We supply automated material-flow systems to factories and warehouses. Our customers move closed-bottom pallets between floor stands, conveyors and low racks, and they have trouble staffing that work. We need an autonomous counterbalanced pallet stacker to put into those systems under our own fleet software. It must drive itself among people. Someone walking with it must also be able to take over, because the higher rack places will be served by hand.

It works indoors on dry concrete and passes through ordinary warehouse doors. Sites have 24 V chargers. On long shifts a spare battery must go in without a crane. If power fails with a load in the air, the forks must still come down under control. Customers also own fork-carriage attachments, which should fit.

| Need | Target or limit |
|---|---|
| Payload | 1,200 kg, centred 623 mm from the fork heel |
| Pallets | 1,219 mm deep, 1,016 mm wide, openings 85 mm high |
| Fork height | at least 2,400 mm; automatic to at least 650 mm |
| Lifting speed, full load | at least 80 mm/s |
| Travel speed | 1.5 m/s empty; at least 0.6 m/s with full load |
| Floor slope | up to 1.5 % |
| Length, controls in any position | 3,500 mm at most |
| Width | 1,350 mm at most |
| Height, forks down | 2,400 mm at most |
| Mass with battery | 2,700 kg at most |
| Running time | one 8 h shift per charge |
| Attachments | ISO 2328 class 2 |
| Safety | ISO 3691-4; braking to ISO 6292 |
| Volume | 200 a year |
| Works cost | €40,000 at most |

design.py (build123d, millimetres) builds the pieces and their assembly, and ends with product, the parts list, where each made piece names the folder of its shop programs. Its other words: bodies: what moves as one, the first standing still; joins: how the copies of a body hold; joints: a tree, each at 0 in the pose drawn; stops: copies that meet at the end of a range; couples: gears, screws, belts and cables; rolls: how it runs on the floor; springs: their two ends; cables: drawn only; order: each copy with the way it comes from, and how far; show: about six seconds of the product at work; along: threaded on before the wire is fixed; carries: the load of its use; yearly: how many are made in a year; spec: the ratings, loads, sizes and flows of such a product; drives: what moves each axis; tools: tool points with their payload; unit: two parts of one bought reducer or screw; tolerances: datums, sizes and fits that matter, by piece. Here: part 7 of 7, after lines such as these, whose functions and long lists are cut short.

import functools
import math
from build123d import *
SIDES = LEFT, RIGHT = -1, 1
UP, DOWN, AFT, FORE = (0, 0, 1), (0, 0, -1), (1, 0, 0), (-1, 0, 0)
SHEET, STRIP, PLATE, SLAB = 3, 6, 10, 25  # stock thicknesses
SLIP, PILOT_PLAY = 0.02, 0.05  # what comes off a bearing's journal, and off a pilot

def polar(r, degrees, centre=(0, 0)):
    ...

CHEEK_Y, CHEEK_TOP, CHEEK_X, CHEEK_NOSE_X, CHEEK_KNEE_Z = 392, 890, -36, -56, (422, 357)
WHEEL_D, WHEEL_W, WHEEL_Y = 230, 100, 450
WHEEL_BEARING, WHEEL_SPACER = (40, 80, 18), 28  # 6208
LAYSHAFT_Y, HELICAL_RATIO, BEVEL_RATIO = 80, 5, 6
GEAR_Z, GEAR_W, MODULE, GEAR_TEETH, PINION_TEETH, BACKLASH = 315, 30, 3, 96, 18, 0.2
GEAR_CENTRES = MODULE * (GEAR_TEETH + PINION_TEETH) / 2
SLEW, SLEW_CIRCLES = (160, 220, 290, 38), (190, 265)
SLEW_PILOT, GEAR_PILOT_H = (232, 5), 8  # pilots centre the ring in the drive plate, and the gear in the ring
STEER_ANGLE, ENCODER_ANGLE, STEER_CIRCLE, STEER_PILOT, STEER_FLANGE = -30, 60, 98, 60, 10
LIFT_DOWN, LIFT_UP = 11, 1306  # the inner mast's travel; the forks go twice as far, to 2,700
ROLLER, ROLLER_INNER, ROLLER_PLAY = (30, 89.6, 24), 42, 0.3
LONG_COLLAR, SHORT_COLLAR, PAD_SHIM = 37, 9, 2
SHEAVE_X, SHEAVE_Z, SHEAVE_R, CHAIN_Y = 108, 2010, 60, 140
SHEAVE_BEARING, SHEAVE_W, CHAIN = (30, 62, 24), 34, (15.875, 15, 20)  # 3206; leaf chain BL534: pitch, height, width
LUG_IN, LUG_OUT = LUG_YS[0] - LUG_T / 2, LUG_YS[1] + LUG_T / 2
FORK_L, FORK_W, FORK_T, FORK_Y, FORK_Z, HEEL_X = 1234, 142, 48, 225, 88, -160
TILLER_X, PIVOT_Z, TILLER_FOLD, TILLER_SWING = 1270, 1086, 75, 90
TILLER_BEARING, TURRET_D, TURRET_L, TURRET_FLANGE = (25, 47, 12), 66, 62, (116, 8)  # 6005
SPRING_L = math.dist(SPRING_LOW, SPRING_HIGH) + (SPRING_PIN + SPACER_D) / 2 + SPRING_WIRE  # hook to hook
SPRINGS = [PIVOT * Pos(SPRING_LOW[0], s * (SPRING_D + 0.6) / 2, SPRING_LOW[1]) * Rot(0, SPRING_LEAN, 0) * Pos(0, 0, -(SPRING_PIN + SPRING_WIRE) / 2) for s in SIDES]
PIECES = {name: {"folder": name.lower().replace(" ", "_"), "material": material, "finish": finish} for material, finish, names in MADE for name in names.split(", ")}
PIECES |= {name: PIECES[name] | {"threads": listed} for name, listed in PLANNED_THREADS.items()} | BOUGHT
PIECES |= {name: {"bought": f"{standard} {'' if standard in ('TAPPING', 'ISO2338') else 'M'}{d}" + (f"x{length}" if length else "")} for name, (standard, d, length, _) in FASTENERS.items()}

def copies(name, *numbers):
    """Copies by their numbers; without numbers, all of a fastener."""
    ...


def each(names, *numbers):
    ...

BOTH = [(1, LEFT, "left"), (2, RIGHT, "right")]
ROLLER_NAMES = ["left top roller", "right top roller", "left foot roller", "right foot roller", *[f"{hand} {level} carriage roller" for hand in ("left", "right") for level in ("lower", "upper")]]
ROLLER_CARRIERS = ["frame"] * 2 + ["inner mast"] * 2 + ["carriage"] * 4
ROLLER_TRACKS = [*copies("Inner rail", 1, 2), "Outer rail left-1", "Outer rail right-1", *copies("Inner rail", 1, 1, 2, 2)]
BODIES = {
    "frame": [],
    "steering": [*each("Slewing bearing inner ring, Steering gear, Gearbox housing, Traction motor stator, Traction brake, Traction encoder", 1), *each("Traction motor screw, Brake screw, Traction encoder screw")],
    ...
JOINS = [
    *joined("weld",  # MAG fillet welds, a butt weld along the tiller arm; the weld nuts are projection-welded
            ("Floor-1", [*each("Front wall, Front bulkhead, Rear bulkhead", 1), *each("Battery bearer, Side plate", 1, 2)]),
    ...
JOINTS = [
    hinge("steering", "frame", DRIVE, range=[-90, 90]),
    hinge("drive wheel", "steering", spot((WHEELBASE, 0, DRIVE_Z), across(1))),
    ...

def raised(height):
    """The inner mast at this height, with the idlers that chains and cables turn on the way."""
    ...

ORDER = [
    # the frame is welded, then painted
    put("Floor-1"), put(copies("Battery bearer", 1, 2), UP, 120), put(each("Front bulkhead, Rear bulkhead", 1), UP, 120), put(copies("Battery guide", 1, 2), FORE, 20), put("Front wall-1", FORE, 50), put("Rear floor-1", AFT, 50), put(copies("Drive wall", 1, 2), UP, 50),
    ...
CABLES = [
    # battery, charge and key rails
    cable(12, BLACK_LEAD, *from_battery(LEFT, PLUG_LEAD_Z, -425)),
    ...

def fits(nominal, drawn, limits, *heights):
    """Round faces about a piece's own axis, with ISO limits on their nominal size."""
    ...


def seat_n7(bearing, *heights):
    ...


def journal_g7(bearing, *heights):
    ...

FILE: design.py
TOLERANCES = {
    "Wheel hub": seat_n7(WHEEL_BEARING, *[s * (WHEEL_SPACER + WHEEL_BEARING[2]) / 2 for s in SIDES]),
    "Chain sheave": seat_n7(SHEAVE_BEARING, 0),
    "Turret housing": seat_n7(TILLER_BEARING, TURRET_FLANGE[1] - TILLER_BEARING[2] / 2, TILLER_BEARING[2] / 2 - TURRET_L),
    "Stub axle": journal_g7(WHEEL_BEARING, WHEEL_Y - CHEEK_Y),
    "Long stud": journal_g7(ROLLER, LONG_COLLAR + ROLLER[2] / 2),
    "Short stud": journal_g7(ROLLER, SHORT_COLLAR + ROLLER[2] / 2),
    "Sheave pin": journal_g7(SHEAVE_BEARING, LUG_OUT - CHAIN_Y),
    "Pulley pin": journal_g7(SHEAVE_BEARING, LUG_OUT - CHAIN_Y),
    "Tiller spindle": journal_g7(TILLER_BEARING, -TURRET_L / 2),
    "Steering gear": fits(SLEW[0], SLEW[0] - PILOT_PLAY, (-0.077, -0.014), GEAR_W + GEAR_PILOT_H / 2),  # g8
    "Drive plate": {"general": "ISO 2768-mK", "features": [{"at": [x, y, SLAB / 2], "d": d, "size": "H8", "position": 0.1}
                                                           for (x, y), d in [((0, 0), SLEW_PILOT[0]), *[(polar(GEAR_CENTRES, angle), STEER_PILOT) for angle in (STEER_ANGLE, ENCODER_ANGLE)]]]},
}

product = {
    "name": "Autonomous counterbalanced forklift, 1200 kg",
    "yearly": 200,
    "pieces": PIECES,
    "bodies": BODIES,
    "joins": JOINS,
    "joints": JOINTS,
    "stops": [
        {"joint": "lift", "at": -LIFT_DOWN, "between": ["Thrust pad-14", "Cylinder base-1"]},
        {"joint": "lift", "at": LIFT_UP, "between": ["Piston-1", "Cylinder gland-1"]},
        *[{"joint": "tiller", "at": angle, "between": ["Tiller stop-1", "Tiller yoke-1"]} for angle in (0, TILLER_FOLD)],
        *[{"joint": "tiller swivel", "at": s * TILLER_SWING, "between": ["Swing lug-1", f"Stop bush-{k}"]} for k, s, _ in BOTH],
        *[{"joint": f"{hand} door", "at": 0, "between": [f"Battery door-{k}", f"Door stop-{k}"]} for k, _, hand in BOTH],
        *[{"joint": f"{hand} door", "at": 180, "between": each("Hinge door leaf, Hinge frame leaf", 2 * k)} for k, _, hand in BOTH],
    ],
    "couples": [
        {"follows": "steering pinion", "drive": "steering", "ratio": -GEAR_TEETH / PINION_TEETH, "between": ["Steering pinion-1", "Steering gear-1"]},
        {"follows": "encoder pinion", "drive": "steering", "ratio": -GEAR_TEETH / PINION_TEETH, "between": ["Steering pinion-2", "Steering gear-1"]},
        {"follows": "layshaft", "drive": "drive wheel", "ratio": BEVEL_RATIO, "between": ["Gearbox layshaft-1", "Gearbox output shaft-1"], "unit": True},
        {"follows": "traction rotor", "drive": "layshaft", "ratio": -HELICAL_RATIO, "between": ["Gearbox input shaft-1", "Gearbox layshaft-1"], "unit": True},
        {"follows": "carriage", "drive": "lift", "ratio": 1, "cable": True},
        *[{"follows": name, "drive": "carriage" if carrier == "carriage" else "lift", "between": [f"Guide roller-{k}", track], "friction": True}
          for k, (name, carrier, track) in enumerate(zip(ROLLER_NAMES, ROLLER_CARRIERS, ROLLER_TRACKS), 1)],
    ],
    "springs": [{"copy": f"Tiller spring-{k}", "from": ["tiller swivel", list(place.position)], "to": ["tiller", list((place * Pos(0, 0, SPRING_L)).position)]} for k, place in enumerate(SPRINGS, 1)],
    "rolls": {"along": list(FORE), "wheels": [["left load wheel", "Load tyre-1"], ["right load wheel", "Load tyre-2"], ["drive wheel", "Drive wheel-1"]], "driven_by": "drive wheel"},
    "drives": [
        {"joint": "drive wheel", "by": ["Traction motor stator-1", "Traction motor rotor-1"], "rated": 237, "peak": 474, "speed": 688, "brake": True},  # 8.7 N m, and twice that at peak, through 30:1 at 0.91
        {"joint": "steering", "by": ["Steering motor-1", "Steering motor shaft-1"], "rated": 280, "peak": 420, "speed": 60},  # 400 W through the 50:1 reducer and the 96:18 gears
        {"joint": "lift", "by": ["Cylinder barrel-1", "Piston rod-1"], "rated": 36000, "peak": 40000, "speed": 50, "brake": True},  # both cylinders together, at 143 and 160 bar; the brake is the pump's check valve
    ],
    "tools": [{"on": "Fork sleeve-1", "at": [HEEL_X - 623, -FORK_Y, FORK_Z], "payload_kg": 600}, {"on": "Fork sleeve-2", "at": [HEEL_X - 623, FORK_Y, FORK_Z], "payload_kg": 600}],
    "carries": [{"on": copies("Fork sleeve", 1, 2), "newtons": 11800}],
    "tolerances": TOLERANCES,
    "cables": CABLES,
    "order": ORDER,
    "show": [
        {"move": raised(130), "seconds": 0.5},
        {"move": {"drive wheel": -300}, "seconds": 1.1},
        {"move": raised(900), "seconds": 1.5},
        {"move": raised(130), "seconds": 1.1},
        {"move": {"drive wheel": 0}, "seconds": 1},
        {"move": {"steering": 60, "tiller swivel": 60, "tiller": 45}, "seconds": 0.8},
        {"move": {"steering": 0, "tiller swivel": 0, "tiller": 0, **raised(0)}, "seconds": 0.8},
    ],
    "spec": {"size": [2841, 1201, 2166], "grams": 2413000, "volts": 24, "watts": 900, "run_hours": 8, "loads": [{"in": barrel, "bar": 160} for barrel in copies("Cylinder barrel", 1, 2)]},  # watts: the mean over a shift
}
